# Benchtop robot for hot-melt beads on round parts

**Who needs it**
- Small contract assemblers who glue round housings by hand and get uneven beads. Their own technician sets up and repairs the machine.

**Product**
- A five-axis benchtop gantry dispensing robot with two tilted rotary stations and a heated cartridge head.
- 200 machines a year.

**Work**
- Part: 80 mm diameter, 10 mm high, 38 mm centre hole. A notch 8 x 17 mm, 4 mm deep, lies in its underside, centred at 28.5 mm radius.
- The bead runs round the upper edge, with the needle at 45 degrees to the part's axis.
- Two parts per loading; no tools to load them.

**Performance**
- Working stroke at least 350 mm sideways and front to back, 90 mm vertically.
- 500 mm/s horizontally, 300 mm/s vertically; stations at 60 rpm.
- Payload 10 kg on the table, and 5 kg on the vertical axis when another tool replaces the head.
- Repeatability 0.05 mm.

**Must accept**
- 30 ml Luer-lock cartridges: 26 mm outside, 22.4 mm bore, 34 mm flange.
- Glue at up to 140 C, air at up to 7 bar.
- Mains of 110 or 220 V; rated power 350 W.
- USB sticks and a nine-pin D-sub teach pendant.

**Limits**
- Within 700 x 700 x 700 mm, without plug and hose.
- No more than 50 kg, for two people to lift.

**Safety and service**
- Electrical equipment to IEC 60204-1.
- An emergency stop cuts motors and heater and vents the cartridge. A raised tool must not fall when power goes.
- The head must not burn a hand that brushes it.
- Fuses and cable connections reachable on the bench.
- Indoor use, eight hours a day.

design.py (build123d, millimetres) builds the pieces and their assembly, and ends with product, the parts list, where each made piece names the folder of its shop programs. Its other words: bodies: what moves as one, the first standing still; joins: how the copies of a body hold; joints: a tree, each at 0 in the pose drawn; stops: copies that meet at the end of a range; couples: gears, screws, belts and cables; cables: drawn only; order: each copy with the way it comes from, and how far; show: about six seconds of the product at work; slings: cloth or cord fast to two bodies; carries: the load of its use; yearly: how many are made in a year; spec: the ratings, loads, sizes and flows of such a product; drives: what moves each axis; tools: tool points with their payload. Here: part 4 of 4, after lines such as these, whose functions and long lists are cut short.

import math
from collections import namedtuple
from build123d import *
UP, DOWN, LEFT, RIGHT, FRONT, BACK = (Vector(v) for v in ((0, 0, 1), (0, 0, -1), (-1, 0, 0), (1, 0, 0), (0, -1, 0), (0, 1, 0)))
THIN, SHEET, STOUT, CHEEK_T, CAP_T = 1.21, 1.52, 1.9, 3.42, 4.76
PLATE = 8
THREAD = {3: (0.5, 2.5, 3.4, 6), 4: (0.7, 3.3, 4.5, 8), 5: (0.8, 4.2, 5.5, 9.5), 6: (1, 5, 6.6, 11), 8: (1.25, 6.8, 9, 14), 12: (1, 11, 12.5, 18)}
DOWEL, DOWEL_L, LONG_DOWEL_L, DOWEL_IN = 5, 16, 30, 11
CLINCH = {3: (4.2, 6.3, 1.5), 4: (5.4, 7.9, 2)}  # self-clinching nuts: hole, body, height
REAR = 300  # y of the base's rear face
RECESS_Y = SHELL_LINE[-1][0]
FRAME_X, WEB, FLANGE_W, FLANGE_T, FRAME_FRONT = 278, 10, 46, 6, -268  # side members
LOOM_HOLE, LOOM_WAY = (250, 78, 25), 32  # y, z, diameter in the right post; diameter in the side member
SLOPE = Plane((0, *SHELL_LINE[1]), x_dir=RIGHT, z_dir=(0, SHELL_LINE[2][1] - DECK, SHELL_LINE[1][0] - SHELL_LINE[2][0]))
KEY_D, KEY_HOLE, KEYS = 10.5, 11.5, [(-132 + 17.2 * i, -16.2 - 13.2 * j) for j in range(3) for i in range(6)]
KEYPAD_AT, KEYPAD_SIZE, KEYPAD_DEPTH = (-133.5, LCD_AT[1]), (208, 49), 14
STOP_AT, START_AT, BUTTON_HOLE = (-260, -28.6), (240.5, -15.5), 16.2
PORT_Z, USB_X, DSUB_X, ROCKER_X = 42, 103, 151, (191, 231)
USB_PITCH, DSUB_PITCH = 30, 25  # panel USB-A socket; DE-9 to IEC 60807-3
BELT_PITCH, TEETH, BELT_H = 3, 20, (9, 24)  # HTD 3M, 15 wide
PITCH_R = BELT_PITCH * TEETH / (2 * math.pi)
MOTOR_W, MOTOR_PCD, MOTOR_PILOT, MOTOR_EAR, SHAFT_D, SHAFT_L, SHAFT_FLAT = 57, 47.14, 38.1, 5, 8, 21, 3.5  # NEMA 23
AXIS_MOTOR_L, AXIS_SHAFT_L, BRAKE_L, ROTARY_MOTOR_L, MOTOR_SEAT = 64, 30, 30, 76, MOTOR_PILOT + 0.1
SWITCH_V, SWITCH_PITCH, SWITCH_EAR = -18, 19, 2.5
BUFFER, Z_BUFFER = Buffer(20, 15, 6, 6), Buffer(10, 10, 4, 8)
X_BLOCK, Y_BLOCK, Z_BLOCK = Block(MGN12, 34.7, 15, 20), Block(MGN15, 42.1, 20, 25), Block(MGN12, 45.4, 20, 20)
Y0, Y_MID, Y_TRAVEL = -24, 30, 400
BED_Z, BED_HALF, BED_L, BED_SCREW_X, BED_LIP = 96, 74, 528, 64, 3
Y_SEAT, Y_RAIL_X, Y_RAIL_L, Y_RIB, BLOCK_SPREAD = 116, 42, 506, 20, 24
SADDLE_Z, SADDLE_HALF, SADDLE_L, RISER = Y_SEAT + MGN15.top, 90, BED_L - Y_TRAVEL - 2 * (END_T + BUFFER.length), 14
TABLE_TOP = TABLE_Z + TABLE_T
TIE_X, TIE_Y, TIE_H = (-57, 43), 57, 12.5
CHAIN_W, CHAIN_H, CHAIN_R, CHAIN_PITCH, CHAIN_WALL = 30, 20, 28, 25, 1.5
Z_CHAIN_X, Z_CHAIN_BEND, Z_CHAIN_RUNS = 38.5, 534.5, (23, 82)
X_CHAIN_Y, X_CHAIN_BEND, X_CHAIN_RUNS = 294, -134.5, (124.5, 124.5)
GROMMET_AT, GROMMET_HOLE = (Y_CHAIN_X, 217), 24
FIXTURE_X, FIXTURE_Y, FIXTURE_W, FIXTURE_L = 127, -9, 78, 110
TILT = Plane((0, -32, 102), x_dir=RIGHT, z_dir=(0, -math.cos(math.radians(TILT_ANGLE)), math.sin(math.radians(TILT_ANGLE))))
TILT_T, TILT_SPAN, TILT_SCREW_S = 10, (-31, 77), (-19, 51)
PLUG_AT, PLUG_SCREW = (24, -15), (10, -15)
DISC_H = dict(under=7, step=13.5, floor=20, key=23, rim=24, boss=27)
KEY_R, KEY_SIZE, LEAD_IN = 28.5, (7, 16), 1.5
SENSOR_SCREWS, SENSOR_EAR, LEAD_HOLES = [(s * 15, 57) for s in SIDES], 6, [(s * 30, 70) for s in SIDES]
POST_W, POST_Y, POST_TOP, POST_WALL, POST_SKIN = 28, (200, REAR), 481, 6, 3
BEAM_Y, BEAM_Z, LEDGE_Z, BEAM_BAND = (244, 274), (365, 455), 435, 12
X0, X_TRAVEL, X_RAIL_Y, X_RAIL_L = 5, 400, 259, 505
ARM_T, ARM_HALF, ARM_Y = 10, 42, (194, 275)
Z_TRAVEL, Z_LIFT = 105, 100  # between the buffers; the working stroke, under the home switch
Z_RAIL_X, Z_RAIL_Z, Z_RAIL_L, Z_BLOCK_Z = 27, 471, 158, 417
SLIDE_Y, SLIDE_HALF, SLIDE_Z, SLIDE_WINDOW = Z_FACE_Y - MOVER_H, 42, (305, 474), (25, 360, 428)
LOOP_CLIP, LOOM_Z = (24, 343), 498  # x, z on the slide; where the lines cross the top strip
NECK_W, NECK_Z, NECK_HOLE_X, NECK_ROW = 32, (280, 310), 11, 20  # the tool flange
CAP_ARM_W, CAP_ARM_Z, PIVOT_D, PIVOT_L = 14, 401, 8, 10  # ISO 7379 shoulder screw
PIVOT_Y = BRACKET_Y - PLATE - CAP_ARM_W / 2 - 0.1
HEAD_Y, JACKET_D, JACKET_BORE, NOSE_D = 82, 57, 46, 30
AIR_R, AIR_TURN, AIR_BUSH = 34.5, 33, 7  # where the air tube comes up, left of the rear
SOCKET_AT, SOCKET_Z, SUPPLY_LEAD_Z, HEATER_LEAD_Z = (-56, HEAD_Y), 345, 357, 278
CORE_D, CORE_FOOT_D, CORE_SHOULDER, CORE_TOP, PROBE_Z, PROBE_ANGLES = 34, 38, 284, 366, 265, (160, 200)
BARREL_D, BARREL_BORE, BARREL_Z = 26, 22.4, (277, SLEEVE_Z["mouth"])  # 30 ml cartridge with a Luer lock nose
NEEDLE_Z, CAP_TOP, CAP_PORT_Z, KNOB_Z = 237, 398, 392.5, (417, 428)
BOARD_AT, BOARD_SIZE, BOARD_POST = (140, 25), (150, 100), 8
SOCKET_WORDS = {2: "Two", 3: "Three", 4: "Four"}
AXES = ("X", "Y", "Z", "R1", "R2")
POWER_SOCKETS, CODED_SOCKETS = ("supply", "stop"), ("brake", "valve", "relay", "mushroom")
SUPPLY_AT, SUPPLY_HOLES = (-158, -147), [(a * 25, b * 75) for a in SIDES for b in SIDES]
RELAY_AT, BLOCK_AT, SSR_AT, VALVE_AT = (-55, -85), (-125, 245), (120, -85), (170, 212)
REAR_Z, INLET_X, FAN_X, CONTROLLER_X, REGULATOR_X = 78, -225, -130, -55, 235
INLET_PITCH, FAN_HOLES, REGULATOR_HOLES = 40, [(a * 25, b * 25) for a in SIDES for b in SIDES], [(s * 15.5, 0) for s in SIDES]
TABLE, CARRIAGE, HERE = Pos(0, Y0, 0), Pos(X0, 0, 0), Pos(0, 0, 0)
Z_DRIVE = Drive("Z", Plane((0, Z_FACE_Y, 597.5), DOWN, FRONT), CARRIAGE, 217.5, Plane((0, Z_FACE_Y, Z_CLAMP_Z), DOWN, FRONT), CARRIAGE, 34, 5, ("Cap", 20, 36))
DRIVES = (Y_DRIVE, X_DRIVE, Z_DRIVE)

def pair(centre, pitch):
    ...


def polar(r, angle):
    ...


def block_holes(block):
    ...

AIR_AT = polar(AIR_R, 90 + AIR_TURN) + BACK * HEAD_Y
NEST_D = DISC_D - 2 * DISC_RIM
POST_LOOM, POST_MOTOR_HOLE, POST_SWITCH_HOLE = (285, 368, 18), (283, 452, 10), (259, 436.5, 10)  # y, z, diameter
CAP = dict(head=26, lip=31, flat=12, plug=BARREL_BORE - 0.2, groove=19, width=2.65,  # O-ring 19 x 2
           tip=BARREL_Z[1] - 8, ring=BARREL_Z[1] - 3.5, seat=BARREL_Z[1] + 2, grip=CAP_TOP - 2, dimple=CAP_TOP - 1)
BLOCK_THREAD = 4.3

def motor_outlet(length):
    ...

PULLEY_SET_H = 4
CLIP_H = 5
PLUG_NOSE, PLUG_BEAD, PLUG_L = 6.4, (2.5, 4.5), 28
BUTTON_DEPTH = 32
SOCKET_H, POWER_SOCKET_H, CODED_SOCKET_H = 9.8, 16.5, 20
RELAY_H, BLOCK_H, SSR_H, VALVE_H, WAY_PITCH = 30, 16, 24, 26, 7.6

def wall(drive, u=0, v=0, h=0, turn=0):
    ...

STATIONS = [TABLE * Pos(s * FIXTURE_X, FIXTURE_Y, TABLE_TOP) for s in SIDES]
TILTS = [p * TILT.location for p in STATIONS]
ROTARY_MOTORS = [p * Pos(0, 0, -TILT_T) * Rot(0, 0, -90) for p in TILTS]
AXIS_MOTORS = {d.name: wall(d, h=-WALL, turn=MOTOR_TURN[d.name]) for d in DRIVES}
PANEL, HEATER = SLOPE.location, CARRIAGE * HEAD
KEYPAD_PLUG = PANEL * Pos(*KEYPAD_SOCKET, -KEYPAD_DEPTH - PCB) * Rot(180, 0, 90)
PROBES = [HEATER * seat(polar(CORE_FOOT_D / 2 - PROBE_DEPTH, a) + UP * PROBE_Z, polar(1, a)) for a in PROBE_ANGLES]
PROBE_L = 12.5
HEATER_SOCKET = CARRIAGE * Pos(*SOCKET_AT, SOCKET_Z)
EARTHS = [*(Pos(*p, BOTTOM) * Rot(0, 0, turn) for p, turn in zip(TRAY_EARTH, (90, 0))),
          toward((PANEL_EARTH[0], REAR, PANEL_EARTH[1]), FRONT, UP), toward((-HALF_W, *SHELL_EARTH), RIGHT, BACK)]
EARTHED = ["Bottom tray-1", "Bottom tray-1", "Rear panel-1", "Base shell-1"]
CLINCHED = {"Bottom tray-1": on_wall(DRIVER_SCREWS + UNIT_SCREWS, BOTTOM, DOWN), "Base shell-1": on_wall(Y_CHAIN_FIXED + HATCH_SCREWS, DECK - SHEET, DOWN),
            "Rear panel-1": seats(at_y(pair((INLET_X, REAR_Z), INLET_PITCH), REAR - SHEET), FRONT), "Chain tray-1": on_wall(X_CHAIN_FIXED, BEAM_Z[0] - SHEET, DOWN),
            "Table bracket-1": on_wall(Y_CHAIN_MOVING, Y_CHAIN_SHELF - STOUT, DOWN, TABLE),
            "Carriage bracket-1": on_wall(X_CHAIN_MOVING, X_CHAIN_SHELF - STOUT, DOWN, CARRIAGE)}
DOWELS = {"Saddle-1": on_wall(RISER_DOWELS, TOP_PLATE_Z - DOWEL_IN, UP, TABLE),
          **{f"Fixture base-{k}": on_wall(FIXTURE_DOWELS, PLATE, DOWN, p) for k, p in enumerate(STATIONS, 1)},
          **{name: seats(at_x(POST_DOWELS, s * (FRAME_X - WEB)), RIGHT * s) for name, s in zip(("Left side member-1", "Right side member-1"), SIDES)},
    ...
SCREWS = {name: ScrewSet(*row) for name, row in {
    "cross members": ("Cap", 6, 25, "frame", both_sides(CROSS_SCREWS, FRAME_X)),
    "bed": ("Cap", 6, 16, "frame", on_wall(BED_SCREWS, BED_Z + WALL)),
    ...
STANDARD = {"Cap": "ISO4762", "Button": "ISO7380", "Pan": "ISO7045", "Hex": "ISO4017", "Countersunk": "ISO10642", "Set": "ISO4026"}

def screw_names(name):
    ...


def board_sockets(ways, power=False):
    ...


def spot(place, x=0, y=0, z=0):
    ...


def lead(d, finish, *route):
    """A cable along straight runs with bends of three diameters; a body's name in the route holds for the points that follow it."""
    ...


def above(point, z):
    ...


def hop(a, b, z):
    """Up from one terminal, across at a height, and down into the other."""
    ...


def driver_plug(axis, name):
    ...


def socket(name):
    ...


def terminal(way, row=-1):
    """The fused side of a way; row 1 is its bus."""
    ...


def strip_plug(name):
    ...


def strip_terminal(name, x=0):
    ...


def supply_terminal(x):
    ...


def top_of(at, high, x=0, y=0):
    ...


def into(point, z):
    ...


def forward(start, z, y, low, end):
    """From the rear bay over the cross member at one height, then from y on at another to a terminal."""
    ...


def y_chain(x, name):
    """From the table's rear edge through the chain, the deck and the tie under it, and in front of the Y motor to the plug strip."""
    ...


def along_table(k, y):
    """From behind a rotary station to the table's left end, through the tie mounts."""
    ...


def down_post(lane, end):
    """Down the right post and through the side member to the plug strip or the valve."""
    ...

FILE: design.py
def x_chain(lane, post_lane, end):
    """From under the motor hood through the chain behind the beam, along the tray and down the post."""
    y, low, high = X_CHAIN_Y - 10 + 5 * lane, BEAM_Z[0] + CHAIN_H / 2, BEAM_Z[0] + CHAIN_H / 2 + 2 * CHAIN_R
    bend = [(X_CHAIN_BEND - CHAIN_R * a, y, h) for a, h in ((0.41, high), (1, high - 0.59 * CHAIN_R), (1, low + 0.59 * CHAIN_R), (0.41, low))]
    spoke = polar(3.8, 72 * lane + 198)
    hole = Vector(FRAME_X + POST_WALL / 2, POST_LOOM[0] + spoke.X, POST_LOOM[1] + spoke.Y)
    return [(X0 + 12, y, LOOM_Z), (X0 + 12, y, high), *bend[:2], "frame", *bend[2:], (20, y, low), (60, y, BEAM_Z[0] + 3), (215, y, BEAM_Z[0] + 3),
            hole + Vector(-20, 4, 0), hole + Vector(18, -3.6, 0), (297, hole.Y - 6, 320), *down_post(post_lane, end)]


def z_chain(side):
    """From under the bracket up beside the neck, so that the cover's notch passes it; through the clip and the chain, and out over the top strip."""
    s, face, neck, cross, over = 2.25 * side, SLIDE_Y - PLATE, X0 + side * (NECK_W / 2 + 4), NECK_Z[1] - 14, NECK_Z[1] + 12
    clip, x, y, middle = X0 + LOOP_CLIP[0] + s, X0 + Z_CHAIN_X + s, face - CLIP_H, (face + ARM_Y[0]) / 2
    step = 10 * (side > 0)
    bend = [(x, middle - p.X, Z_CHAIN_BEND + p.Y) for p in (polar(CHAIN_R / math.cos(math.radians(15)), a) for a in range(15, 180, 30))]
    return [(neck, 116, cross), (neck, y, cross), (neck, y, over - step), (clip, y, over + step), (clip, y, LOOP_CLIP[1] + 16), (x, middle - CHAIN_R, 410),
            "carriage", *bend, (x, middle + CHAIN_R, LOOM_Z), (x, 240, LOOM_Z)]


def to_front(start, x, end, z):
    return [start, above(start, z), (x, -110, z), (x, -205, z), (x, -205, PORT_Z), (x, end, PORT_Z)]


BLACK, GREY, BLUE, EARTH = "black rubber", "grey plastic", "#3a7bd5 plastic", "#8fae2a plastic"
OVER = BED_Z + 12  # height at which cables cross the cross members


def station_leads(k):
    base, tilt, axis, (x, y) = STATIONS[k], TILTS[k], f"R{k + 1}", PLUG_AT
    outlet, high, s = motor_outlet(ROTARY_MOTOR_L), PLATE + 8, SENSOR_SCREWS[0][1]
    return [lead(5, BLACK, "table", spot(ROTARY_MOTORS[k], *outlet), spot(base, 0, -8, PLATE + 4), spot(base, -27, -25, PLATE + 4),
                 spot(base, -15, -50, PLATE + 6), spot(base, x, -50, high), spot(base, x, y - 13, high)),
            lead(5, BLACK, "table", spot(base, x, y + 13, high), spot(base, x, 8, high - 1),
                 spot(base, x, 20, PLATE + 4), spot(base, x, TIE_Y - FIXTURE_Y, PLATE + 4), *along_table(k, -1.5),
                 *y_chain(-3 + 6 * k, f"{axis} motor")),
            lead(2.5, BLACK, "table", spot(tilt, 19, s, 5), spot(tilt, 26, s, 7), spot(tilt, *LEAD_HOLES[1], 8),
                 spot(tilt, *LEAD_HOLES[1], -TILT_T - 12), spot(base, 31, 40, 110), spot(base, 31, 44, 20), spot(base, 5, TIE_Y - FIXTURE_Y + 3, 14),
                 *along_table(k, 2.7), *y_chain(-9 + 18 * k, f"{axis} home"))]


def cables():
    """What hangs on the rear panel has a service loop, so that the panel comes out while it is connected."""
    y_motor, x_motor, z_motor = (spot(AXIS_MOTORS[name], *motor_outlet(AXIS_MOTOR_L)) for name in "YXZ")
    brake = spot(AXIS_MOTORS["Z"], *motor_outlet(AXIS_MOTOR_L + BRAKE_L))
    y_home, x_home, z_home = (spot(wall(d, d.switch, SWITCH_V)) for d in DRIVES)
    inlet, keypad = Vector(INLET_X, REAR - 45, REAR_Z), spot(KEYPAD_PLUG, z=SOCKET_H)
    lug, star, panel_lug, shell_lug = (spot(p, 18, 0, SHEET + 2.5) for p in EARTHS)
    stop, start, inward = spot(PANEL, *STOP_AT, -BUTTON_DEPTH), spot(PANEL, *START_AT, -BUTTON_DEPTH), -SLOPE.z_dir
    mains, controller, regulator = Vector(ROCKER_X[1], RECESS_Y + 17, PORT_Z), Vector(CONTROLLER_X, REAR - 72, REAR_Z - 4), Vector(REGULATOR_X, REAR - SHEET - 34, REAR_Z + 16)
    pins, boot = spot(HEATER_SOCKET, z=7), spot(HEATER_SOCKET, z=-PLUG_L)
    fan, air = Vector(FAN_X + 26, REAR - SHEET - 25, REAR_Z - 18), AIR_AT + Vector(X0, 0, CAP_PORT_Z - 14)
    probes, element = [spot(p, z=PROBE_L) for p in PROBES], spot(HEATER, -CORE_FOOT_D / 2 + 0.2, 0, CORE_SHOULDER + 5)
    splice = spot(HEATER, -21, 0, HEATER_LEAD_Z)

    def from_controller(x, y):
        return [controller + RIGHT * x, (CONTROLLER_X + x, y, controller.Z)]

    def past_bed(y, x, z, end):
        return [(x, y, controller.Z), (x, y, z), (x, 100, z), *into(end, z)]
    return [
        # mains
        lead(6, BLACK, inlet, (INLET_X, 240, REAR_Z), (INLET_X, 205, OVER), (INLET_X, -190, OVER),
             (-170, -215, 66), (mains.X + 2, -215, 66), mains + Vector(2, 19, 0), mains + RIGHT * 2),
        lead(6, BLACK, mains + LEFT * 2, mains + Vector(-2, 19, 0), (mains.X - 2, -205, 74),
             (-120, -205, 74), (-190, -190, OVER), (-190, -110, OVER), *into(supply_terminal(-34), OVER)),
        lead(3, EARTH, inlet + Vector(3, 0, -10), (lug.X, 202, REAR_Z - 10), (-260, 202, REAR_Z - 10), (-260, 280, 48), (lug.X, 280, 48), (lug.X, 240, lug.Z), lug),
        lead(3, EARTH, star, star + RIGHT * 12, above(star + RIGHT * 12, 72), *into(supply_terminal(-16), 72)),
        lead(3, EARTH, star, star + RIGHT * 16, above(star + RIGHT * 16, OVER - 8), (-214, 135, OVER - 8), (-214, 235, OVER - 8),
             (-214, 235, 70), (-192, 235, 70), (-192, 235, OVER - 8), *into(panel_lug, OVER - 8)),
        lead(3, EARTH, star, star + RIGHT * 20, above(star + RIGHT * 20, shell_lug.Z), (-245, -70, shell_lug.Z), (-245, -200, shell_lug.Z), shell_lug + BACK * 17, shell_lug),
        # 24 V
        lead(6, BLACK, *forward(terminal(11, 1), OVER + 14, 60, OVER + 14, supply_terminal(24))),
        lead(5, BLACK, *hop(supply_terminal(36), top_of(RELAY_AT, RELAY_H, -12, 8), 84)),
        lead(5, BLACK, *forward(terminal(7, 1), OVER + 14, 30, 88, top_of(RELAY_AT, RELAY_H, 12, 8))),
        lead(3, BLACK, stop + RIGHT * 3, stop + RIGHT * 3 + inward * 25, (-252, -188, OVER + 6), (-247, -110, OVER + 6), (-120, -95, 84), *into(top_of(RELAY_AT, RELAY_H, -12, -10), 84)),
        lead(3, BLACK, *hop(top_of(RELAY_AT, RELAY_H, 12, -10), socket("relay"), 92)),
        *[lead(4, BLACK, *forward(terminal(way), OVER - 6, y, low, driver_plug(axis, "power")))
          for way, (axis, y, low) in enumerate((("R2", 105, OVER - 6), ("Z", 96, 72), ("R1", 145, OVER - 6), ("Y", 102, 82), ("X", 92, 90)), 1)],
        lead(4, BLACK, *forward(terminal(6), OVER - 6, 10, 76, top_of(SSR_AT, SSR_H, -10, -14))),
        lead(3, BLACK, *forward(terminal(7), OVER - 6, 45, 64, socket("stop"))),
        lead(3, BLACK, *forward(terminal(8), OVER - 6, 65, 64, socket("supply"))),
        lead(2.5, BLACK, fan, *hop(fan + FRONT * 12, terminal(9), OVER + 16)),
        lead(3, BLACK, *from_controller(-16, 195), (-130, 195, controller.Z), (-130, 214, 64), (terminal(10).X, 214, 64), *into(terminal(10), 64)),
        # signals
        *[lead(3.5, GREY, *hop(socket(f"{axis} drive"), driver_plug(axis, "signal"), 66 + 4 * k)) for k, axis in enumerate(AXES)],
        lead(3.5, GREY, socket("keypad"), above(socket("keypad"), OVER), (100, -198, OVER), (100, -198, 82), keypad + inward * 45 + RIGHT * 40, keypad + inward * 25, keypad),
        lead(4, BLACK, *to_front(socket("USB"), USB_X, RECESS_Y + SHEET + 24, OVER)),
        lead(4, GREY, *to_front(socket("pendant"), DSUB_X, RECESS_Y + SHEET + 12, OVER)),
        lead(4, GREY, *to_front(socket("teach"), ROCKER_X[0], RECESS_Y + 17, OVER)),
        lead(4, GREY, start, start + inward * 18, (START_AT[0], -190, OVER), (START_AT[0], -110, OVER), *into(socket("start"), OVER)),
        lead(3, GREY, stop + LEFT * 3, stop + LEFT * 3 + inward * 25, (-258, -188, OVER + 6), (-253, -100, OVER + 6), (-120, -35, 88), (80, -35, 88), *into(socket("mushroom"), 88)),
        lead(3, GREY, *from_controller(0, 204), *past_bed(204, 88, OVER + 12, socket("ready"))),
        lead(3, GREY, *from_controller(-8, 200), *past_bed(200, 102, OVER + 8, top_of(SSR_AT, SSR_H, 10, 14))),
        lead(4, GREY, top_of(VALVE_AT, VALVE_H, -16), above(top_of(VALVE_AT, 0, -16), OVER + 12), (90, 30, OVER + 12), (88, 15, 80), *into(socket("valve"), 80)),
        # from the plug strip to the drivers, the board and the heater's relay and controller
        *[lead(5, BLACK, *forward(strip_terminal(f"{axis} motor"), OVER - 4, y, low, driver_plug(axis, "motor")))
          for axis, y, low in (("R2", 60, 90), ("R1", 105, 84), ("Z", 70, 84), ("X", 145, OVER - 4))],
        *[lead(2.5, BLACK, *forward(strip_terminal(f"{axis} home"), OVER + 2, 110, OVER + 2, socket(f"{axis} home"))) for axis in ("X", "Z", "R1", "R2")],
        lead(3, BLACK, *forward(strip_terminal("brake"), OVER - 4, 60, 72, socket("brake"))),
        lead(4, BLACK, *forward(strip_terminal("heater", 3), OVER - 4, 0, OVER - 4, top_of(SSR_AT, SSR_H, 10, -14))),
        lead(3, GREY, *from_controller(12, 209), *((x, y, controller.Z) for x, y in ((36, 209), (36, 255), (56, 255), (56, 209))),
             (strip_terminal("heater", -3).X, 209, controller.Z), *into(strip_terminal("heater", -3), controller.Z)),
        # Y axis
        lead(5, BLACK, y_motor, (0, 205, y_motor.Z), (45, 205, y_motor.Z), (45, 96, y_motor.Z), (45, 96, 86), *into(driver_plug("Y", "motor"), 86)),
        lead(2.5, BLACK, y_home, above(y_home, 48), (45, 196, 48), (45, 88, 48), (45, 88, 72), *into(socket("Y home"), 72)),
        *station_leads(0), *station_leads(1),
        # X axis
        lead(5, BLACK, x_motor, above(x_motor, POST_MOTOR_HOLE[1]), (262, *POST_MOTOR_HOLE[:2]), (298, *POST_MOTOR_HOLE[:2]),
             (298, POST_MOTOR_HOLE[0], 420), (297, 272, 340), *down_post(1, strip_plug("X motor"))),
        lead(2.5, BLACK, x_home, (x_home.X, POST_SWITCH_HOLE[0], x_home.Z), (x_home.X + 4, *POST_SWITCH_HOLE[:2]),
             (297, *POST_SWITCH_HOLE[:2]), (297, POST_SWITCH_HOLE[0], 340), *down_post(2, strip_plug("X home"))),
        # Z axis and head
        lead(5, BLACK, "carriage", z_motor, above(z_motor, LOOM_Z), *x_chain(1, 5, strip_plug("Z motor"))),
        lead(3, BLACK, "carriage", brake, above(brake, LOOM_Z), *x_chain(2, 7, strip_plug("brake"))),
        lead(2.5, BLACK, "carriage", z_home, z_home + BACK * 24, above(z_home + BACK * 24, LOOM_Z), *x_chain(0, 3, strip_plug("Z home"))),
        lead(4, BLACK, "slide", above(pins, SUPPLY_LEAD_Z), (pins.X, 115, SUPPLY_LEAD_Z), (pins.X, 115, 330), (X0 - 26, 116, 330), *z_chain(-1), *x_chain(3, 6, strip_plug("heater"))),
        lead(4, BLACK, "slide", boot, boot + DOWN * 6, (boot.X + 6, HEAD_Y, 294), (boot.X + 16, HEAD_Y, HEATER_LEAD_Z), splice),
        *[lead(1, "white PTFE", "slide", a, b) for a, b in ((splice, probes[1]), (probes[1], element + FRONT), (element + BACK, splice),
                                                            (splice, probes[0] + UP), (splice, probes[0] + DOWN))],
        # air
        lead(4, BLUE, regulator, (REGULATOR_X, 250, regulator.Z), (150, 250, regulator.Z), (150, 250, OVER + 12),
             (VALVE_AT[0] + 5, 250, OVER + 12), *into(top_of(VALVE_AT, VALVE_H, 5), OVER + 12)),
        lead(4, BLUE, "slide", air, above(air, 316), *z_chain(1), *x_chain(4, 0, top_of(VALVE_AT, VALVE_H, 19))),
    ]


# ---------------------------------------------------------------- the product

def named(piece, first, last=None):
    return [f"{piece}-{k}" for k in range(first, (last or first) + 1)]


def made(material, finish, *names):
    return {name: {"folder": name.lower().replace(" ", "_"), "material": material, "finish": finish} for name in names}


def bought(what, finish, grams=None, **more):
    return {"bought": what, "finish": finish, **({"grams": grams} if grams else {}), **more}


def thread(male, d, start, end, pitch=None):
    return {"male": male, "d": d, "pitch": pitch or THREAD[d][0], "from": list(start), "to": list(end)}


def tapped(d, points, high, low):
    return [thread(False, d, (*p, high), (*p, low)) for p in points]


def guide_block(what, block, grams):
    return bought(what, "steel", grams, material="steel", threads=tapped(3, block_holes(block), block.guide.top, block.guide.top - BLOCK_THREAD))


WHITE, SATIN, POST_GREY, BLACK_PLASTIC = "#f1f0f3 paint", "aluminium", "#8d8c8a paint", "black plastic"
X_GUIDE, Y_GUIDE = f"linear guide MGN12C, rail {X_RAIL_L} with two blocks", f"linear guide MGN15C, rail {Y_RAIL_L} with two blocks"
Z_GUIDE = f"linear guide MGN12H, rail {Z_RAIL_L} with one block"
AXIS_MOTOR = "stepper motor NEMA 23 x 64, shaft 8 x 30, 1.5 N m, 2.8 A, 24 V, with plug-in lead"
BRAKE_MOTOR = "stepper motor NEMA 23 x 64, shaft 8 x 30, 1.5 N m, 2.8 A, 24 V, with spring-applied power-off brake 1.5 N m, 24 V 5 W, and plug-in leads"
ROTARY_MOTOR = "stepper motor NEMA 23 x 76, 1.9 N m, 2.8 A, 24 V, with plug-in lead"
STOP_BUTTON, START_BUTTON = "emergency stop switch 16 mm, latching, 2 NC, 24 V 3 A", "push button switch 16 mm, 24 V 1 A"
TEACH_SWITCH, MAINS_SWITCH = "snap-in rocker switch 21 x 15, 24 V", "snap-in mains rocker switch 21 x 15, two poles, 125 V 10 A, 250 V 6 A"
CARTRIDGE = "hot-melt cartridge 30 ml with piston"
BUTTON_THREAD = [thread(True, 16, (0, 0, 0), (0, 0, -12), 1)]

PIECES = {
    **made("aluminium 6063-T6", SATIN, "Left side member", "Right side member", "Cross member", "Y bed", "X beam"),
    **made("aluminium 6063-T6", POST_GREY, "Left post", "Right post"),
    **made("aluminium 5052-H32", POST_GREY, "Post cap"),
    **made("steel DC01", WHITE, "Base shell", "Deck hatch", "Rear panel", "Y cover", "Beam cover", "Top strip", "Z cover", "Motor hood"),
    **made("steel DC01", "zinc steel", "Bottom tray", "Chain tray", "Table bracket", "Carriage bracket", "Flag"),
    **made("steel DC01", "black paint", "Idler guard"),
    **made("stainless steel 304", "stainless steel", "Cheek", "Disc flag"),
    **made("alloy steel 42CrMo4", "blackened steel", "Idler pin"),
    **made("aluminium 6061-T6", SATIN, "Idler holder", "Belt block", "Belt clamp", "End block",
           "Saddle", "Top plate", "Fixture base", "Tilt plate", "Hub", "Disc", "Upper arm", "Lower arm",
           "Drive plate", "Z plate", "Z slide", "Stop dog", "Neck", "Head bracket", "Ring clamp", "Cap bridge", "Cap arm", "Junction block",
           "Heater sleeve", "Heater core", "Air cap"),
    **made("phenolic laminate", "#8a3a22 plastic", "Table"),
    **made("PTFE", "white plastic", "Jacket", "Jacket lid"),
    **made("PET", "#24232b plastic", "Overlay"),
    **made("FR4", "green plastic", "Motion board", "Keypad board"),
    **{f"{kind} screw M{m}x{length}": {"bought": f"{STANDARD[kind]} M{m}x{length}", "finish": "stainless steel"} for kind, m, length, *_ in SCREWS.values()},
    **{f"Clinch nut M{m}": {"bought": f"CLINCH M{m}"} for m in CLINCH}, "Washer": {"bought": "ISO7089 M4"},
    "Keypad standoff": {"bought": f"STANDOFF M3x{KEYPAD_DEPTH}"}, "Board standoff": {"bought": f"STANDOFF M3x{BOARD_POST}"},
    "Earth stud": {"bought": "STUD M4x12"}, "Earth nut": {"bought": "ISO4032 M4"}, "E-clip": {"bought": "DIN6799 4"},
    "Dowel": {"bought": f"ISO2338 {DOWEL}x{DOWEL_L}"}, "Long dowel": {"bought": f"ISO2338 {DOWEL}x{LONG_DOWEL_L}"},
    "Bearing inner ring": {"bought": "BEARING 685"}, "Bearing outer ring": {"bought": "BEARING 685"}, "O-ring": {"bought": "ORING 19x2", "material": "rubber FKM"},
    "Foot": bought("rubber machine foot 44 x 27 with a moulded-in steel washer", BLACK, material="rubber NR"),
    **{f"{name} grommet": bought(f"rubber grommet, hole {hole} mm", BLACK, material="rubber EPDM")
       for name, hole in dict(Deck=GROMMET_HOLE, Post=POST_MOTOR_HOLE[2], Loom=POST_LOOM[2], Base=LOOM_HOLE[2]).items()},
    **{f"{name} blanking plug": bought(f"rubber blanking plug, hole {THREAD[m][3]} mm", "#8d8c8a rubber", material="rubber EPDM") for name, m in (("Large", 8), ("Small", 6))},
    "Tube bush": bought("snap-in nylon bush 5 x 7 for a 22 mm wall", BLACK_PLASTIC, material="PA6"),
    "Shoulder screw": bought("shoulder screw ISO 7379, 8 x 10, M6", "blackened steel", material="steel", threads=[thread(True, 6, (0, 0, 0), (0, 0, -11))]),
    "Lock washer": bought("toothed lock washer DIN 6798 A, M4", "zinc steel", material="spring steel"),

    # two buffers of 65 N/mm stop the loaded table's 2.2 J in 5.8 mm, one the loaded carriage's 1.3 J in 6.3 mm
    **{name: bought(f"rubber buffer {b.d} x {b.length} with M{b.m} stud{grade}", BLACK, material="rubber NR", threads=[thread(True, b.m, (0, 0, 0), (0, 0, -b.stud))])
       for name, b, grade in (("Buffer", BUFFER, ""), ("Z buffer", Z_BUFFER, ", 70 Shore A"))},
    "Key": bought("tactile switch 6 x 6 with round cap 10.5 mm", "#dcdce2 plastic"),
    "Display": bought("LCD module 1602, 5 V", "#6fa45a plastic", 28),
    "Stop switch": bought(STOP_BUTTON, BLACK_PLASTIC, 12, threads=BUTTON_THREAD), "Stop mushroom": bought(STOP_BUTTON, "#b81c1c plastic"),
    "Start switch": bought(START_BUTTON, BLACK_PLASTIC, 10, threads=BUTTON_THREAD), "Start button": bought(START_BUTTON, "#11893a plastic"),
    "Panel nut": bought("panel nut M16x1", BLACK_PLASTIC, threads=[thread(False, 16, (0, 0, 0), (0, 0, 4), 1)]),
    "USB socket": bought("USB-A panel socket", BLACK_PLASTIC, threads=tapped(3, pair((0, 0), USB_PITCH), 0, -7)),
    "Pendant socket": bought("D-sub socket DE-9 with M3 inserts", "#3a3a3c plastic", threads=tapped(3, pair((0, 0), DSUB_PITCH), 0, -4)),
    "Jack screw": bought("D-sub jack screw M3", "nickel", material="brass", threads=[thread(True, 3, (0, 0, 0), (0, 0, -5.5))]),
    "Teach switch": bought(TEACH_SWITCH, BLACK_PLASTIC, material="PA6"), "Teach rocker": bought(TEACH_SWITCH, BLACK_PLASTIC, material="PA6"),
    "Mains switch": bought(MAINS_SWITCH, BLACK_PLASTIC, material="PA6 V0"), "Mains rocker": bought(MAINS_SWITCH, "#8e1616 plastic", material="PC V0"),
    **{f"{word}-way socket": bought(f"JST XH header with plug, {ways} ways, 3 A", "white plastic") for ways, word in SOCKET_WORDS.items()},
    **{f"{SOCKET_WORDS[ways]}-way power socket": bought(f"JST VH header with latching plug, {ways} ways, 10 A", "white plastic") for ways in (2, 3)},
    "Coded socket": bought("upright board header 3.81 mm with coded plug, 4 ways, 8 A, and coding keys", "green plastic"),
    "Stepper driver": bought("stepper driver module DM442, 24 V 4.2 A", BLACK_PLASTIC, 200),
    "Power supply": bought("switching power supply 115/230 V to 24 V 14.6 A, 350 W, with fan", SATIN, 760, threads=tapped(4, SUPPLY_HOLES, 0, 5.5)),
    "Stop relay": bought("flange relay, coil 24 V, AgSnO2 contacts 30 A for capacitive loads", BLACK_PLASTIC, 70),
    "Terminal block": bought("fused terminal block with blade fuses, two buses of 8 and 4 ways and a common return, 24 V 20 A", BLACK_PLASTIC, 90),
    "Plug strip": bought("terminal strip with ten coded screwless plugs of 4 poles, 8 A", "green plastic", 110),
    "Solid state relay": bought("solid state relay, 60 V DC 10 A", BLACK_PLASTIC, 80),
    "Dispense valve": bought("3/2 solenoid valve 24 V 2 W, 8 bar", SATIN, 70),
    "Earth lug": bought("ring terminal M4", "tin", material="copper"),
    "Mains inlet": bought("mains inlet IEC C14 with fuse T6.3A and filter, 250 V", BLACK_PLASTIC, 60),
    "Fan": bought("fan 60 x 25, 24 V 2 W", BLACK_PLASTIC, 55, threads=tapped(4, FAN_HOLES, 0, -25)),
    "Temperature controller": bought("PID temperature controller 48 x 24, 24 V, Pt100 input, in-band contact", BLACK_PLASTIC, 80, material="PC"),
    "Air regulator": bought("panel air regulator with gauge, 0.1 to 7 bar", BLACK_PLASTIC, 150, threads=tapped(4, REGULATOR_HOLES, 0, -10)),
    "Axis motor": bought(AXIS_MOTOR, "#18181a paint", 640, material="steel"), "Axis rotor": bought(AXIS_MOTOR, "steel", 230, material="steel"),
    "Brake motor": bought(BRAKE_MOTOR, "#18181a paint", 990, material="steel"), "Brake rotor": bought(BRAKE_MOTOR, "steel", 250, material="steel"),
    "Rotary motor": bought(ROTARY_MOTOR, "#18181a paint", 760, material="steel"), "Rotary rotor": bought(ROTARY_MOTOR, "steel", 290, material="steel"),
    "Pulley": bought("timing pulley HTD 3M, 20 teeth, bore 8", SATIN, material="aluminium",
                     threads=[thread(False, 4, way * 9 + UP * PULLEY_SET_H, way * SHAFT_FLAT + UP * PULLEY_SET_H) for way in (RIGHT, BACK)]),
    "Idler": bought("idler pulley HTD 3M, 20 teeth, bore 11", SATIN, material="aluminium"),
    **{f"{d.name} belt": bought(f"timing belt HTD {2 * d.span + BELT_PITCH * TEETH:g}-3M-15, glass cord", BLACK, material="rubber CR") for d in DRIVES},
    "Home switch": bought("slotted optical sensor 5 V, upright", BLACK_PLASTIC), "Disc switch": bought("slotted optical sensor 5 V, lying", BLACK_PLASTIC),
    "Y rail": bought(Y_GUIDE, "steel", material="steel"), "Y block": guide_block(Y_GUIDE, Y_BLOCK, 59),
    "X rail": bought(X_GUIDE, "steel", material="steel"), "X block": guide_block(X_GUIDE, X_BLOCK, 34),
    "Z rail": bought(Z_GUIDE, "steel", material="steel"), "Z block": guide_block(Z_GUIDE, Z_BLOCK, 54),
    **{f"{axis} drag chain": bought("drag chain 15 x 25, R28, with strain-relief end links", "#1d1d1f plastic", material="PA6", flexible=True) for axis in "XY"},
    "Z drag chain": bought("micro drag chain 6 x 11, R28, with strain-relief end links", "#1d1d1f plastic", material="PA6", flexible=True),
    **{name: bought(f"adhesive tie mount 15 x 15 with cable tie, a cord grip for {bundle} mm", "#e9e6d8 plastic", material="PA6")
       for name, bundle in (("Tie mount", 10), ("Deck tie mount", 13))},
    "Loop clip": bought("adhesive cable clip 15 x 15 for two 4 mm lines", BLACK_PLASTIC, material="PA6"),
    "Motor plug": bought("circular connector with foot, 4 poles, 5 A", BLACK_PLASTIC),
    "Junction cap": bought("screw plug M12x1 with hexagon", "#3a3a3c plastic", material="brass", threads=[thread(True, 12, (0, 0, 0), (0, 0, -6))]),
    "Heater socket": bought("keyed circular panel socket with flying leads, M12x1 body, 4 poles, 4 A", "nickel", material="brass", threads=[thread(True, 12, (0, 0, 0), (0, 0, 7))]),
    "Heater plug": bought("keyed snap-in circular plug with boot, 4 poles, 4 A", BLACK_PLASTIC, material="PA6"),
    "Heating element": bought("mica sleeve heater 24 V 65 W", "stainless steel", 40),
    "Insulation": bought("glass-fibre insulating sleeve 46 x 38", "white fabric", 12, material="glass fibre felt"),
    "Pt100 sensor": bought("Pt100 temperature sensor 4 x 12, for the thermostat", "stainless steel", material="stainless steel"),
    "Thermal fuse": bought("thermal fuse 172 C, 10 A", "stainless steel", material="stainless steel"),
    "Cartridge": bought(CARTRIDGE, "white plastic", material="PPSU"), "Cartridge piston": bought(CARTRIDGE, "white plastic", material="PPSU"),
    "Needle": bought("Luer lock dispensing needle, bore 0.8", "brass", material="brass", threads=[thread(True, 7.6, (0, 0, BARREL_Z[0] - 8), (0, 0, BARREL_Z[0] - 14), 2.5)]),
    "Air elbow": bought("extended push-in elbow M5 with sealing ring, for 4 mm tube", BLACK_PLASTIC, material="brass", threads=[thread(True, 5, (0, 0, 0), (0, -4, 0))]),
    "Thumb screw": bought("thumb screw M4 x 20 with knurled knob", BLACK_PLASTIC, 4, threads=[thread(True, 4, (0, 0, KNOB_Z[0]), (0, 0, CAP["dimple"]))]),
}
PIECES["Cartridge"]["threads"] = [thread(False, 7.6, (0, 0, BARREL_Z[0] - 6), (0, 0, BARREL_Z[0] - 14), 2.5)]


def motor(k):
    """Case and rotor of a belt drive's motor."""
    return ["Brake motor-1", "Brake rotor-1"] if DRIVES[k - 1] is Z_DRIVE else [f"Axis motor-{k}", f"Axis rotor-{k}"]


def drive_parts(k):
    """Copies of one belt drive that stand on its wall, and those that travel."""
    return ([motor(k)[0], *(f"{p}-{k}" for p in ("Idler holder", "Idler pin", "E-clip", "Home switch"))]
            + named("Bearing inner ring", 2 * k - 1, 2 * k) + named("Washer", 2 * k - 1, 2 * k),
            [f"{p}-{k}" for p in ("Belt block", "Belt clamp", "Flag")])


def dowels(*holders):
    return [f"Dowel-{k}" for k, holder in enumerate((name for name, places in DOWELS.items() for _ in places), 1) if holder in holders]


def clinch_nuts(sheet):
    return [f"Clinch nut M3-{k}" for k, holder in enumerate((name for name, places in CLINCHED.items() for _ in places), 1) if holder == sheet]


BODIES = {
    "frame": ["Base shell-1"],
    "table": ["Saddle-1", "Top plate-1", "Table-1", "Table bracket-1", *named("Y block", 1, 4), *named("Cheek", 1, 4), *drive_parts(1)[1],
              *dowels("Saddle-1", *named("Fixture base", 1, 2)), *clinch_nuts("Table bracket-1"),
              *(f"{p}-{k}" for p in ("Tie mount", "Fixture base", "Tilt plate", "Rotary motor", "Disc switch", "Motor plug") for k in (1, 2))],
    "carriage": [*(f"{p}-1" for p in ("Z plate", "Upper arm", "Lower arm", "Drive plate", "Carriage bracket", "Z belt", "Z drag chain", "Z cover", "Motor hood", "Idler guard")),
                 *clinch_nuts("Carriage bracket-1"), *named("X block", 1, 4), *named("Z rail", 1, 2), *dowels("Upper arm-1"), *drive_parts(2)[1], *drive_parts(3)[0]],
    "slide": [*(f"{p}-1" for p in ("Z slide", "Stop dog", "Neck", "Head bracket", "Ring clamp", "Cap bridge", "Junction block", "Junction cap", "Heater socket", "Heater plug",
                                   "Heater sleeve", "Jacket", "Jacket lid", "Heater core", "Heating element", "Insulation", "Pt100 sensor", "Thermal fuse", "Cartridge",
                                   "Cartridge piston", "Needle", "Air cap", "O-ring", "Air elbow", "Shoulder screw", "Tube bush", "Loop clip")),
              *named("Z block", 1, 2), *named("Z buffer", 1, 2), *named("Long dowel", 1, 2), *dowels("Head bracket-1"), *drive_parts(3)[1]],
    "cap arm": ["Cap arm-1"],
    "thumb screw": ["Thumb screw-1"],
    **{f"disc {k}": [f"{p}-{k}" for p in ("Disc", "Hub", "Disc flag", "Rotary rotor")] for k in (1, 2)},
    **{f"{d.name} rotor": [motor(k)[1], f"Pulley-{k}"] for k, d in enumerate(DRIVES, 1)},
    **{f"{d.name} idler": [f"Idler-{k}", *named("Bearing outer ring", 2 * k - 1, 2 * k)] for k, d in enumerate(DRIVES, 1)},
}
for screw_set, row in SCREWS.items():
    BODIES[row.body] += screw_names(screw_set)

MOTION_SOCKETS = [f"{word}-way {kind}-{k + 1}" for kind, power in (("socket", False), ("power socket", True))
                  for ways, word in SOCKET_WORDS.items() for k in range(len(board_sockets(ways, power)))] + named("Coded socket", 1, len(CODED_SOCKETS))
KEYPAD_PARTS = [*named("Key", 1, len(KEYS)), "Display-1", f"Four-way socket-{len(board_sockets(4)) + 1}"]
JOINS = [
    # nuts, standoffs and studs are self-clinching: the sheet flows into their grooves
    *([name, "Bottom tray-1", "press"] for name in named("Clinch nut M4", 1, 6) + named("Board standoff", 1, 4)),
    *([name, sheet, "press"] for sheet in CLINCHED for name in clinch_nuts(sheet)), *([f"Earth stud-{k}", sheet, "press"] for k, sheet in enumerate(EARTHED, 1)),
    *([name, "Base shell-1", "press"] for name in named("Keypad standoff", 1, 6)),
    *([name, "Motion board-1", "solder"] for name in MOTION_SOCKETS), *([name, "Keypad board-1", "solder"] for name in KEYPAD_PARTS),
    ["Overlay-1", "Base shell-1", "glue"], ["Teach switch-1", "Base shell-1", "snap"],
    ["Mains switch-1", "Base shell-1", "snap"], ["Temperature controller-1", "Rear panel-1", "snap"],
    *([f"Idler pin-{k}", f"Idler holder-{k}", "press"] for k in (1, 2, 3)),
    *([f"Bearing outer ring-{k}", f"Idler-{(k + 1) // 2}", "press"] for k in range(1, 7)),
    *([name, holder, "press"] for holder in DOWELS for name in dowels(holder)), *([name, "Z slide-1", "press"] for name in named("Long dowel", 1, 2)),
    *([f"Tie mount-{k}", "Table-1", "glue"] for k in (1, 2)), ["Deck tie mount-1", "Base shell-1", "glue"],
    ["Loop clip-1", "Z slide-1", "glue"], ["Ring clamp-1", "Heater sleeve-1", "clamp"], ["Tube bush-1", "Ring clamp-1", "snap"], ["Heater plug-1", "Heater socket-1", "snap"],
]


def put(names, way=UP, travel=60):
    return {"put": [names] if isinstance(names, str) else names, "from": list(way), "travel": travel}


def threaded(name):
    """A drag chain is laid in link by link and closed over its cables."""
    return {"put": [name], "in_place": "threaded"}


def fasten(*sets):
    """One step for each direction from which a set's screws come."""
    steps = []
    for name in sets:
        ways = {}
        for copy, place in zip(screw_names(name), SCREWS[name].seats):
            ways.setdefault(tuple(round(v, 4) for v in Plane(place).z_dir), []).append(copy)
        steps += [put(names, way, SCREWS[name].length + 25) for way, names in ways.items()]
    return steps


def group(name, steps, way=UP, travel=100):
    return [{"group": name, "steps": steps}, put("@" + name, way, travel)]


def earth(k):
    way = Plane(EARTHS[k - 1]).z_dir
    return [put(f"Earth stud-{k}", -way), *(put(f"{piece}-{k}", way) for piece in ("Earth lug", "Lock washer", "Earth nut"))]


def clinched(sheet, way):
    """A small sheet with its nuts pressed in, put on as one."""
    return group(sheet[:-2].lower(), [put(sheet), put(clinch_nuts(sheet), DOWN)], way)


def press_dowels(holder, ways=None):
    return [put(name, way, 30) for name, way in zip(dowels(holder), ways or [Plane(place).z_dir for place in DOWELS[holder]])]


def dowelled(holder, way=UP, ways=None):
    """A piece with its dowels pressed in, put on as one."""
    return group(holder.lower().replace("-", " "), [put(holder), *press_dowels(holder, ways)], way)


def belt_drive(k):
    """Motor with pulley, idler, switch and belt, onto the axis's wall; the holder is slid inward for the belt, and its screws are tightened after the jack screw."""
    drive = DRIVES[k - 1]
    name, out, along, across = drive.name, drive.wall.z_dir, drive.wall.x_dir, drive.wall.y_dir
    low, high = ([f"Bearing inner ring-{n}", f"Bearing outer ring-{n}"] for n in (2 * k - 1, 2 * k))
    return [*group(f"{name} motor", [put(motor(k)), put(f"Pulley-{k}", out), *fasten(f"{name} pulley")], -out), *fasten(f"{name} motor"),
            *group(f"{name} tensioner", [put(f"Idler holder-{k}"), put(f"Idler pin-{k}", out),
                                         *group(f"{name} idler", [put(f"Idler-{k}"), put(low, -out), put(high, out)], out), put(f"E-clip-{k}", -along)], out),
            put(named("Washer", 2 * k - 1, 2 * k), out), *fasten(f"{name} holder"), put(f"Home switch-{k}", out), *fasten(f"{name} switch"),
            *group(f"{name} belt clamp", [put(f"{name} belt-1"), put(f"Belt block-{k}", across), put(f"Belt clamp-{k}", out), *fasten(f"{name} clamp")], out)]


def station(k):
    out, name = TILT.z_dir, f"R{k}"
    spindle = [put(f"Disc-{k}"), put(f"Hub-{k}", -out), *fasten(f"{name} hub"), put(f"Disc flag-{k}", -out), *fasten(f"{name} flag")]
    plate = [put(f"Tilt plate-{k}"), put([f"Rotary motor-{k}", f"Rotary rotor-{k}"], -out), *fasten(f"{name} motor"), put(f"Disc switch-{k}", out), *fasten(f"{name} switch"),
             *group(f"{name} spindle", spindle, out), *fasten(f"{name} set")]
    return [*dowelled(f"Fixture base-{k}"), *fasten(f"{name} base"), put(f"Motor plug-{k}"), *fasten(f"{name} plug"),
            put(f"Cheek-{2 * k - 1}", LEFT), put(f"Cheek-{2 * k}", RIGHT), *fasten(f"{name} cheeks"),
            *group(f"{name} plate", plate, UP, 160), *fasten(f"{name} tilt")]


OUT = SLOPE.z_dir
# The rear panel goes on last: the lines of table and bridge are tied in and plugged to the strip through its opening
ORDER = [
    *dowelled("Cross member-1"), *dowelled("Cross member-2"), *dowelled("Left side member-1", LEFT), *dowelled("Right side member-1", RIGHT), *fasten("cross members"),
    *group("electrics", [
        put("Bottom tray-1"), put(named("Clinch nut M4", 1, 3), RIGHT), put(named("Clinch nut M4", 4, 6), LEFT),
        put(named("Board standoff", 1, 4) + clinch_nuts("Bottom tray-1"), DOWN), *earth(1), *earth(2), put("Power supply-1"), *fasten("supply"),
        put([*named("Stepper driver", 1, 5), "Stop relay-1", "Terminal block-1", "Plug strip-1", "Solid state relay-1", "Dispense valve-1"]), *fasten("units"),
        *group("motion board", [put("Motion board-1"), put(MOTION_SOCKETS)]), *fasten("board")], DOWN),
    *fasten("tray"), put(named("Foot", 1, 4), DOWN), *fasten("feet"),
    *group("Y axis", [
        put("Y bed-1"), put(named("Y rail", 1, 2)), *fasten("Y rails"), put(named("Y block", 1, 4), FRONT, 300),
        put(named("End block", 1, 2)), *fasten("end blocks"), *belt_drive(1), *fasten("Y jack"), put(named("Buffer", 1, 2), BACK, 20), put(named("Buffer", 3, 4), FRONT, 20)]),
    *fasten("bed"),
    *group("shell", [
        put("Base shell-1"), put(named("Keypad standoff", 1, 6), OUT), put([*clinch_nuts("Base shell-1"), "Deck tie mount-1"], DOWN), *earth(4),
        put("Overlay-1", OUT), put("Deck grommet-1"), put(named("Deck hatch", 1, 2)), *fasten("hatches"),
        *group("keypad", [put("Keypad board-1"), put(KEYPAD_PARTS[:-1], OUT), put(KEYPAD_PARTS[-1], -OUT)], -OUT), *fasten("keypad"),
        put(["Stop switch-1", "Stop mushroom-1"], OUT), put(["Start switch-1", "Start button-1"], OUT), put(named("Panel nut", 1, 2), -OUT),
        put(["USB socket-1", "Pendant socket-1"], BACK), *fasten("USB"), put(named("Jack screw", 1, 2), FRONT),
        put(["Teach switch-1", "Teach rocker-1"], FRONT), put(["Mains switch-1", "Mains rocker-1"], FRONT)], UP, 140),
    *fasten("skirts"),
    *group("saddle", [put("Saddle-1"), *press_dowels("Saddle-1"), put("Flag-1", DOWN), *fasten("Y flag")]), *fasten("saddle", "Y block"),
    put("Y cover-1"), *fasten("Y cover"), put("Top plate-1"), *fasten("top plate"),
    *group("table", [put("Table-1"), *station(1), *station(2), *clinched("Table bracket-1", DOWN),
                     *fasten("table bracket"), put(named("Tie mount", 1, 2))]), *fasten("table"),
    threaded("Y drag chain-1"), *fasten("Y chain fixed", "Y chain moving"),
    *group("left post", [put("Left post-1"), put("Buffer-5", RIGHT)], LEFT), *fasten("left post"),
    *group("beam", [
        put("X beam-1"), *press_dowels("X beam-1"), put("X rail-1"), put("X rail-2", DOWN),
        *fasten("X rails"), put(named("X block", 1, 4), LEFT, 340), *belt_drive(2), *clinched("Chain tray-1", BACK), *fasten("chain tray"),
        *dowelled("Upper arm-1"), *fasten("upper arm"), put("Lower arm-1", DOWN), *fasten("lower arm"),
        *group("drive plate", [put("Drive plate-1"), put("Flag-2", BACK), *fasten("X flag")], FRONT),
        *fasten("drive plate", "X block"), *clinched("Carriage bracket-1", BACK), *fasten("carriage bracket")], RIGHT), *fasten("left beam"),
    *group("right post", [put("Right post-1"), put(["Buffer-6", *named("Post grommet", 1, 2), "Loom grommet-1", "Base grommet-1"], LEFT)], RIGHT),
    *fasten("right post", "right beam", "X jack"),
    *(put(named("Large blanking plug", k, k + 3) + named("Small blanking plug", k, k + 3), way, 20) for k, way in ((1, LEFT), (5, RIGHT))),
    put("Beam cover-1", FRONT), *fasten("beam cover"), threaded("X drag chain-1"), *fasten("X chain fixed", "X chain moving"),
    put(named("Post cap", 1, 2)), *fasten("caps"), put("Top strip-1"), *fasten("top strip"),
    put("Z plate-1", FRONT), *fasten("Z plate"), put(named("Z rail", 1, 2), FRONT), *fasten("Z rails"),
    put(named("Z block", 1, 2), DOWN, 120), *belt_drive(3), *fasten("Z jack"), put("Idler guard-1", DOWN, 110), *fasten("guard"),
    *group("Z slide", [put("Z slide-1"), put(named("Long dowel", 1, 2), FRONT), put("Flag-3", BACK), *fasten("Z flag"), put("Loop clip-1", FRONT),
                       put("Stop dog-1", BACK), *fasten("stop dog"), put("Z buffer-1", DOWN), put("Z buffer-2")], FRONT),
    *fasten("Z slide", "Z block"), threaded("Z drag chain-1"), *fasten("Z chain fixed", "Z chain moving"), put("Neck-1", FRONT),
    *group("head", [
        put("Head bracket-1"), *press_dowels("Head bracket-1", [BACK, BACK]), put("Ring clamp-1", FRONT), *fasten("ring"), put("Tube bush-1"),
        put("Heater sleeve-1"), *fasten("ring clamp"), put("Jacket lid-1"), *fasten("lid"),
        *group("heater", [put("Jacket-1"), *group("core", [
            put("Heater core-1"), put("Pt100 sensor-1", polar(1, PROBE_ANGLES[0])), put("Thermal fuse-1", polar(1, PROBE_ANGLES[1])),
            put("Heating element-1", UP, 100), put("Insulation-1", UP, 130)], UP, 140)], DOWN, 130), *fasten("jacket"),
        *group("junction", [put("Junction block-1"), put("Heater socket-1", DOWN), put("Junction cap-1")], LEFT), *fasten("junction"), put("Heater plug-1", DOWN),
        put("Cap bridge-1", FRONT), *fasten("bridge")], FRONT),
    *fasten("neck"),
    *group("cartridge", [put(["Cartridge-1", "Cartridge piston-1"]), put("Needle-1", DOWN),
                         *group("air cap", [put("Air cap-1"), put("O-ring-1", DOWN), put("Air elbow-1", polar(1, 90 + AIR_TURN))])], UP, 200),
    put("Cap arm-1"), put("Shoulder screw-1"), put("Thumb screw-1"),
    put("Z cover-1", UP, 300), *fasten("Z cover"), put("Motor hood-1", BACK, 120), *fasten("hood"),
    *group("rear panel", [put("Rear panel-1"), put(clinch_nuts("Rear panel-1"), FRONT), *earth(3), put(["Fan-1", "Air regulator-1"], FRONT), *fasten("fan and regulator"),
                          put(["Mains inlet-1", "Temperature controller-1"], BACK, 90), *fasten("inlet")], BACK),
    *fasten("rear panel"),
]


def hinge(name, on_body, moves, place, **more):
    return {"name": name, "type": "hinge", "on": on_body, "moves": moves, "at": list(place.position), "axis": list(Plane(place).z_dir), **more}


def slide(name, on_body, moves, at, way, low, travel):
    return {"name": name, "type": "slide", "on": on_body, "moves": moves, "at": list(at), "axis": list(way), "range": [low, low + travel]}


X_LOW, Y_LOW = -X_TRAVEL / 2 - X0, Y_MID - Y_TRAVEL / 2 - Y0
DEGREES_PER_MM = 360 / (BELT_PITCH * TEETH)
MOTOR_HOLDING, MOTOR_RUNNING = 1.5, {300: 1.0, 500: 0.8}  # N m of the 64 mm motor at 24 V: standing, and by mm/s, which here are also its rpm
AIR_BAR = 7
AIR_THRUST = round(AIR_BAR / 10 * math.pi * BARREL_BORE ** 2 / 4)
BACKED_OFF, SCREWED_OUT = 3 * 360, 20 * 360  # the thumb screw: clear of the cap's dimple; off its thread


def over_disc(k, lift):
    """Axis values that bring the needle to the inside of a disc's upper rim."""
    rim = spot(TILTS[k], 0, NEST_D / 2 + LEAD_IN, DISC_H["rim"])
    return {"X": round(rim.X - X0, 1), "Y": round(HEAD_Y - rim.Y, 1), "Z": round(rim.Z + lift - NEEDLE_Z, 1)}


product = {
    "name": "Five-axis benchtop dispensing robot with two rotary stations",
    "yearly": 200,
    "pieces": PIECES,
    "bodies": BODIES,
    "joins": JOINS,
    "joints": [
        slide("Y", "frame", "table", (0, Y0, SADDLE_Z), BACK, Y_LOW, Y_TRAVEL),
        slide("X", "frame", "carriage", (X0, X_RAIL_Y, sum(BEAM_Z) / 2), RIGHT, X_LOW, X_TRAVEL),
        slide("Z", "carriage", "slide", (X0, SLIDE_Y, Z_BLOCK_Z), UP, 0, Z_TRAVEL),
        *(hinge(f"R{k + 1}", "table", f"disc {k + 1}", TILTS[k]) for k in range(2)),
        *(hinge(f"{d.name} {wheel}", body, f"{d.name} {wheel}", wall(d, u, h=BELT_H[0]))
          for d, body in zip(DRIVES, ("frame", "frame", "carriage")) for wheel, u in (("rotor", 0), ("idler", d.span))),
        hinge("cap arm", "slide", "cap arm", CARRIAGE * Pos(0, PIVOT_Y, CAP_ARM_Z), range=[0, 90], after={"thumb screw": BACKED_OFF}, holds_by=["Thumb screw-1", "Air cap-1"]),
        hinge("thumb screw", "cap arm", "thumb screw", HEATER * Pos(0, 0, CAP_ARM_Z), type="screw", pitch=THREAD[4][0], range=[0, SCREWED_OUT], comes_out=True)],
    "stops": [{"joint": "Y", "at": Y_LOW, "between": ["Saddle-1", "Buffer-1"]}, {"joint": "Y", "at": Y_LOW + Y_TRAVEL, "between": ["Saddle-1", "Buffer-3"]},
              {"joint": "X", "at": X_LOW, "between": ["Drive plate-1", "Buffer-5"]}, {"joint": "X", "at": X_LOW + X_TRAVEL, "between": ["Drive plate-1", "Buffer-6"]},
              {"joint": "Z", "at": 0, "between": ["Z buffer-1", "Z plate-1"]}, {"joint": "Z", "at": Z_TRAVEL, "between": ["Z buffer-2", "Z plate-1"]},
              *({"joint": "cap arm", "at": at, "between": ["Cap arm-1", "Cap bridge-1"]} for at in (0, 90))],
    "couples": [couple for k, d in enumerate(DRIVES, 1) for couple in (
        {"follows": f"{d.name} rotor", "drive": d.name, "ratio": DEGREES_PER_MM, "between": [f"Pulley-{k}", f"Belt clamp-{k}"], "belt": f"{d.name} belt-1"},
        {"follows": f"{d.name} idler", "drive": f"{d.name} rotor", "ratio": 1, "between": [f"Idler-{k}", f"Pulley-{k}"], "belt": f"{d.name} belt-1"})],
    "drives": [*({"joint": d.name, "by": motor(k), "rated": round(1000 * MOTOR_RUNNING[speed] / PITCH_R),
                  "peak": round(1000 * MOTOR_HOLDING / PITCH_R), "speed": speed, "brake": d is Z_DRIVE}
                 for k, (d, speed) in enumerate(zip(DRIVES, (500, 500, 300)), 1)),
               *({"joint": f"R{k}", "by": [f"Rotary motor-{k}", f"Rotary rotor-{k}"], "rated": 1.2, "peak": 1.9, "speed": 360, "brake": False} for k in (1, 2))],
    # the 5 kg are what the Z slide may carry in place of this head: 54 N with the slide, of the 157 N that the brake holds; listed at the needle
    "tools": [{"on": "Needle-1", "at": [X0, HEAD_Y, NEEDLE_Z], "payload_kg": 5}, {"on": "Table-1", "at": [0, Y0, TABLE_TOP], "payload_kg": 10}],
    # the drag chains roll, and are never taut
    "slings": [["Y drag chain-1", "frame", "table"], ["X drag chain-1", "frame", "carriage"], ["Z drag chain-1", "carriage", "slide"]],
    # Rails
    #   mains 110 or 220 V, 4 A: inlet with fuse and filter > red two-pole rocker > supply
    #   earth: inlet > its own stud on the tray; second tray stud > supply, rear panel, shell; the frame by the tray's screws, whose threads are bare
    #   24 V, 14.6 A from the supply > the terminal block's bus of 4 ways, 1 A fuses: motion board with the relay's coil 0.4 A, fan 0.1 A, temperature controller 0.1 A
    #   24 V switched, 13 A, from the supply through the 30 A stop relay > the bus of 8 ways:
    #     five drivers 2 A each and the heater 2.7 A on 4 A fuses; the board's "stop" socket, which feeds valve 0.1 A and brake 0.2 A, on 1 A
    #   5 V, 1 A and 3.3 V, 0.2 A from the motion board: driver inputs, home switches, keypad and pendant on one 0.75 A resettable fuse, the USB stick on another
    # Stop
    #   the relay's coil runs from the board's "relay" socket through the mushroom's first NC contact; the board closes it only after the start button is pressed
    #   the second NC contact goes to the "mushroom" socket: open, it disables the drivers and drops the brake without the processor
    #   24 V left at the "stop" socket after a stop means a welded relay, and the board refuses to start
    # Loads and inputs; the lines of table and bridge end in plugs on the plug strip
    #   X, Y, Z, R1, R2 motors, 2.8 A a phase, no encoders: one 4.2 A driver each, 4 x 0.5 mm2; step, direction and enable from the board's "drive" sockets
    #   Z brake: the board's "brake" socket; it is let off only while the Z driver holds, and closes at a stop or a power cut
    #   five home switches: the board's "home" sockets, 3 cores; R1 and R2 run in the Y chain, Z in the X chain, X down the right post
    #   heater with its thermal fuse in series, and Pt100: heater plug > one 4-core cable through the Z and X chains > plug strip;
    #     from there the heater's pair to the solid state relay, the Pt100's own pair to the temperature controller
    #   temperature controller's in-band contact: the board's "ready" socket, which holds the start until the glue is molten
    #   valve: the board's "valve" socket, so a stop vents the cartridge
    #   keypad, USB, pendant, teach rocker and start button: the sockets of those names; fan: terminal block
    #   all that runs in a chain is chain cable or PU tube rated for a moving radius of 5 diameters; the chains give 5.6 or more
    # Air: rear inlet > regulator > valve > 4 mm tube > elbow > cap > the cartridge's piston; at 7 bar its 276 N go through the cap arm and the heater sleeve
    "cables": cables(),
    "order": ORDER,
    "show": [{"move": {"Z": Z_LIFT}, "seconds": 0.6}, {"move": {"X": over_disc(0, 0)["X"]}, "seconds": 0.5}, {"move": {"Y": over_disc(0, 0)["Y"]}, "seconds": 0.6},
             {"move": over_disc(0, 1.5), "seconds": 0.3}, {"move": {"R1": 360}, "seconds": 1.2, "steady": True},
             {"move": {"Z": Z_LIFT, "Y": over_disc(0, 0)["Y"] + 20}, "seconds": 0.3},
             {"move": {"X": over_disc(1, 0)["X"]}, "seconds": 0.7}, {"move": over_disc(1, 1.5), "seconds": 0.3}, {"move": {"R2": 360}, "seconds": 1.2, "steady": True},
             {"move": {"Z": Z_LIFT}, "seconds": 0.2}, {"move": {"Y": -60}, "seconds": 0.7}, {"move": {"X": 0, "Y": 0}, "seconds": 0.5}, {"move": {"Z": 0}, "seconds": 0.5}],
    "carries": [{"on": ["Table-1"], "newtons": 100}],
    "spec": {"grams": 42000,
             "volts": 220, "watts": 350, "hot": {"Heating element-1": 140},
             "loads": [{"in": "Cartridge-1", "bar": AIR_BAR}, {"on": "Cap arm-1", "newtons": AIR_THRUST, "way": list(UP), "at": [X0, HEAD_Y, CAP_ARM_Z]}],
             "flows": [{"of": "air", "bar": AIR_BAR, "in": list(AIR_AT + Vector(X0, 0, CAP_PORT_Z - 13)), "out": [X0, HEAD_Y, CAP["tip"] + 1], "bore": 2}]},
}
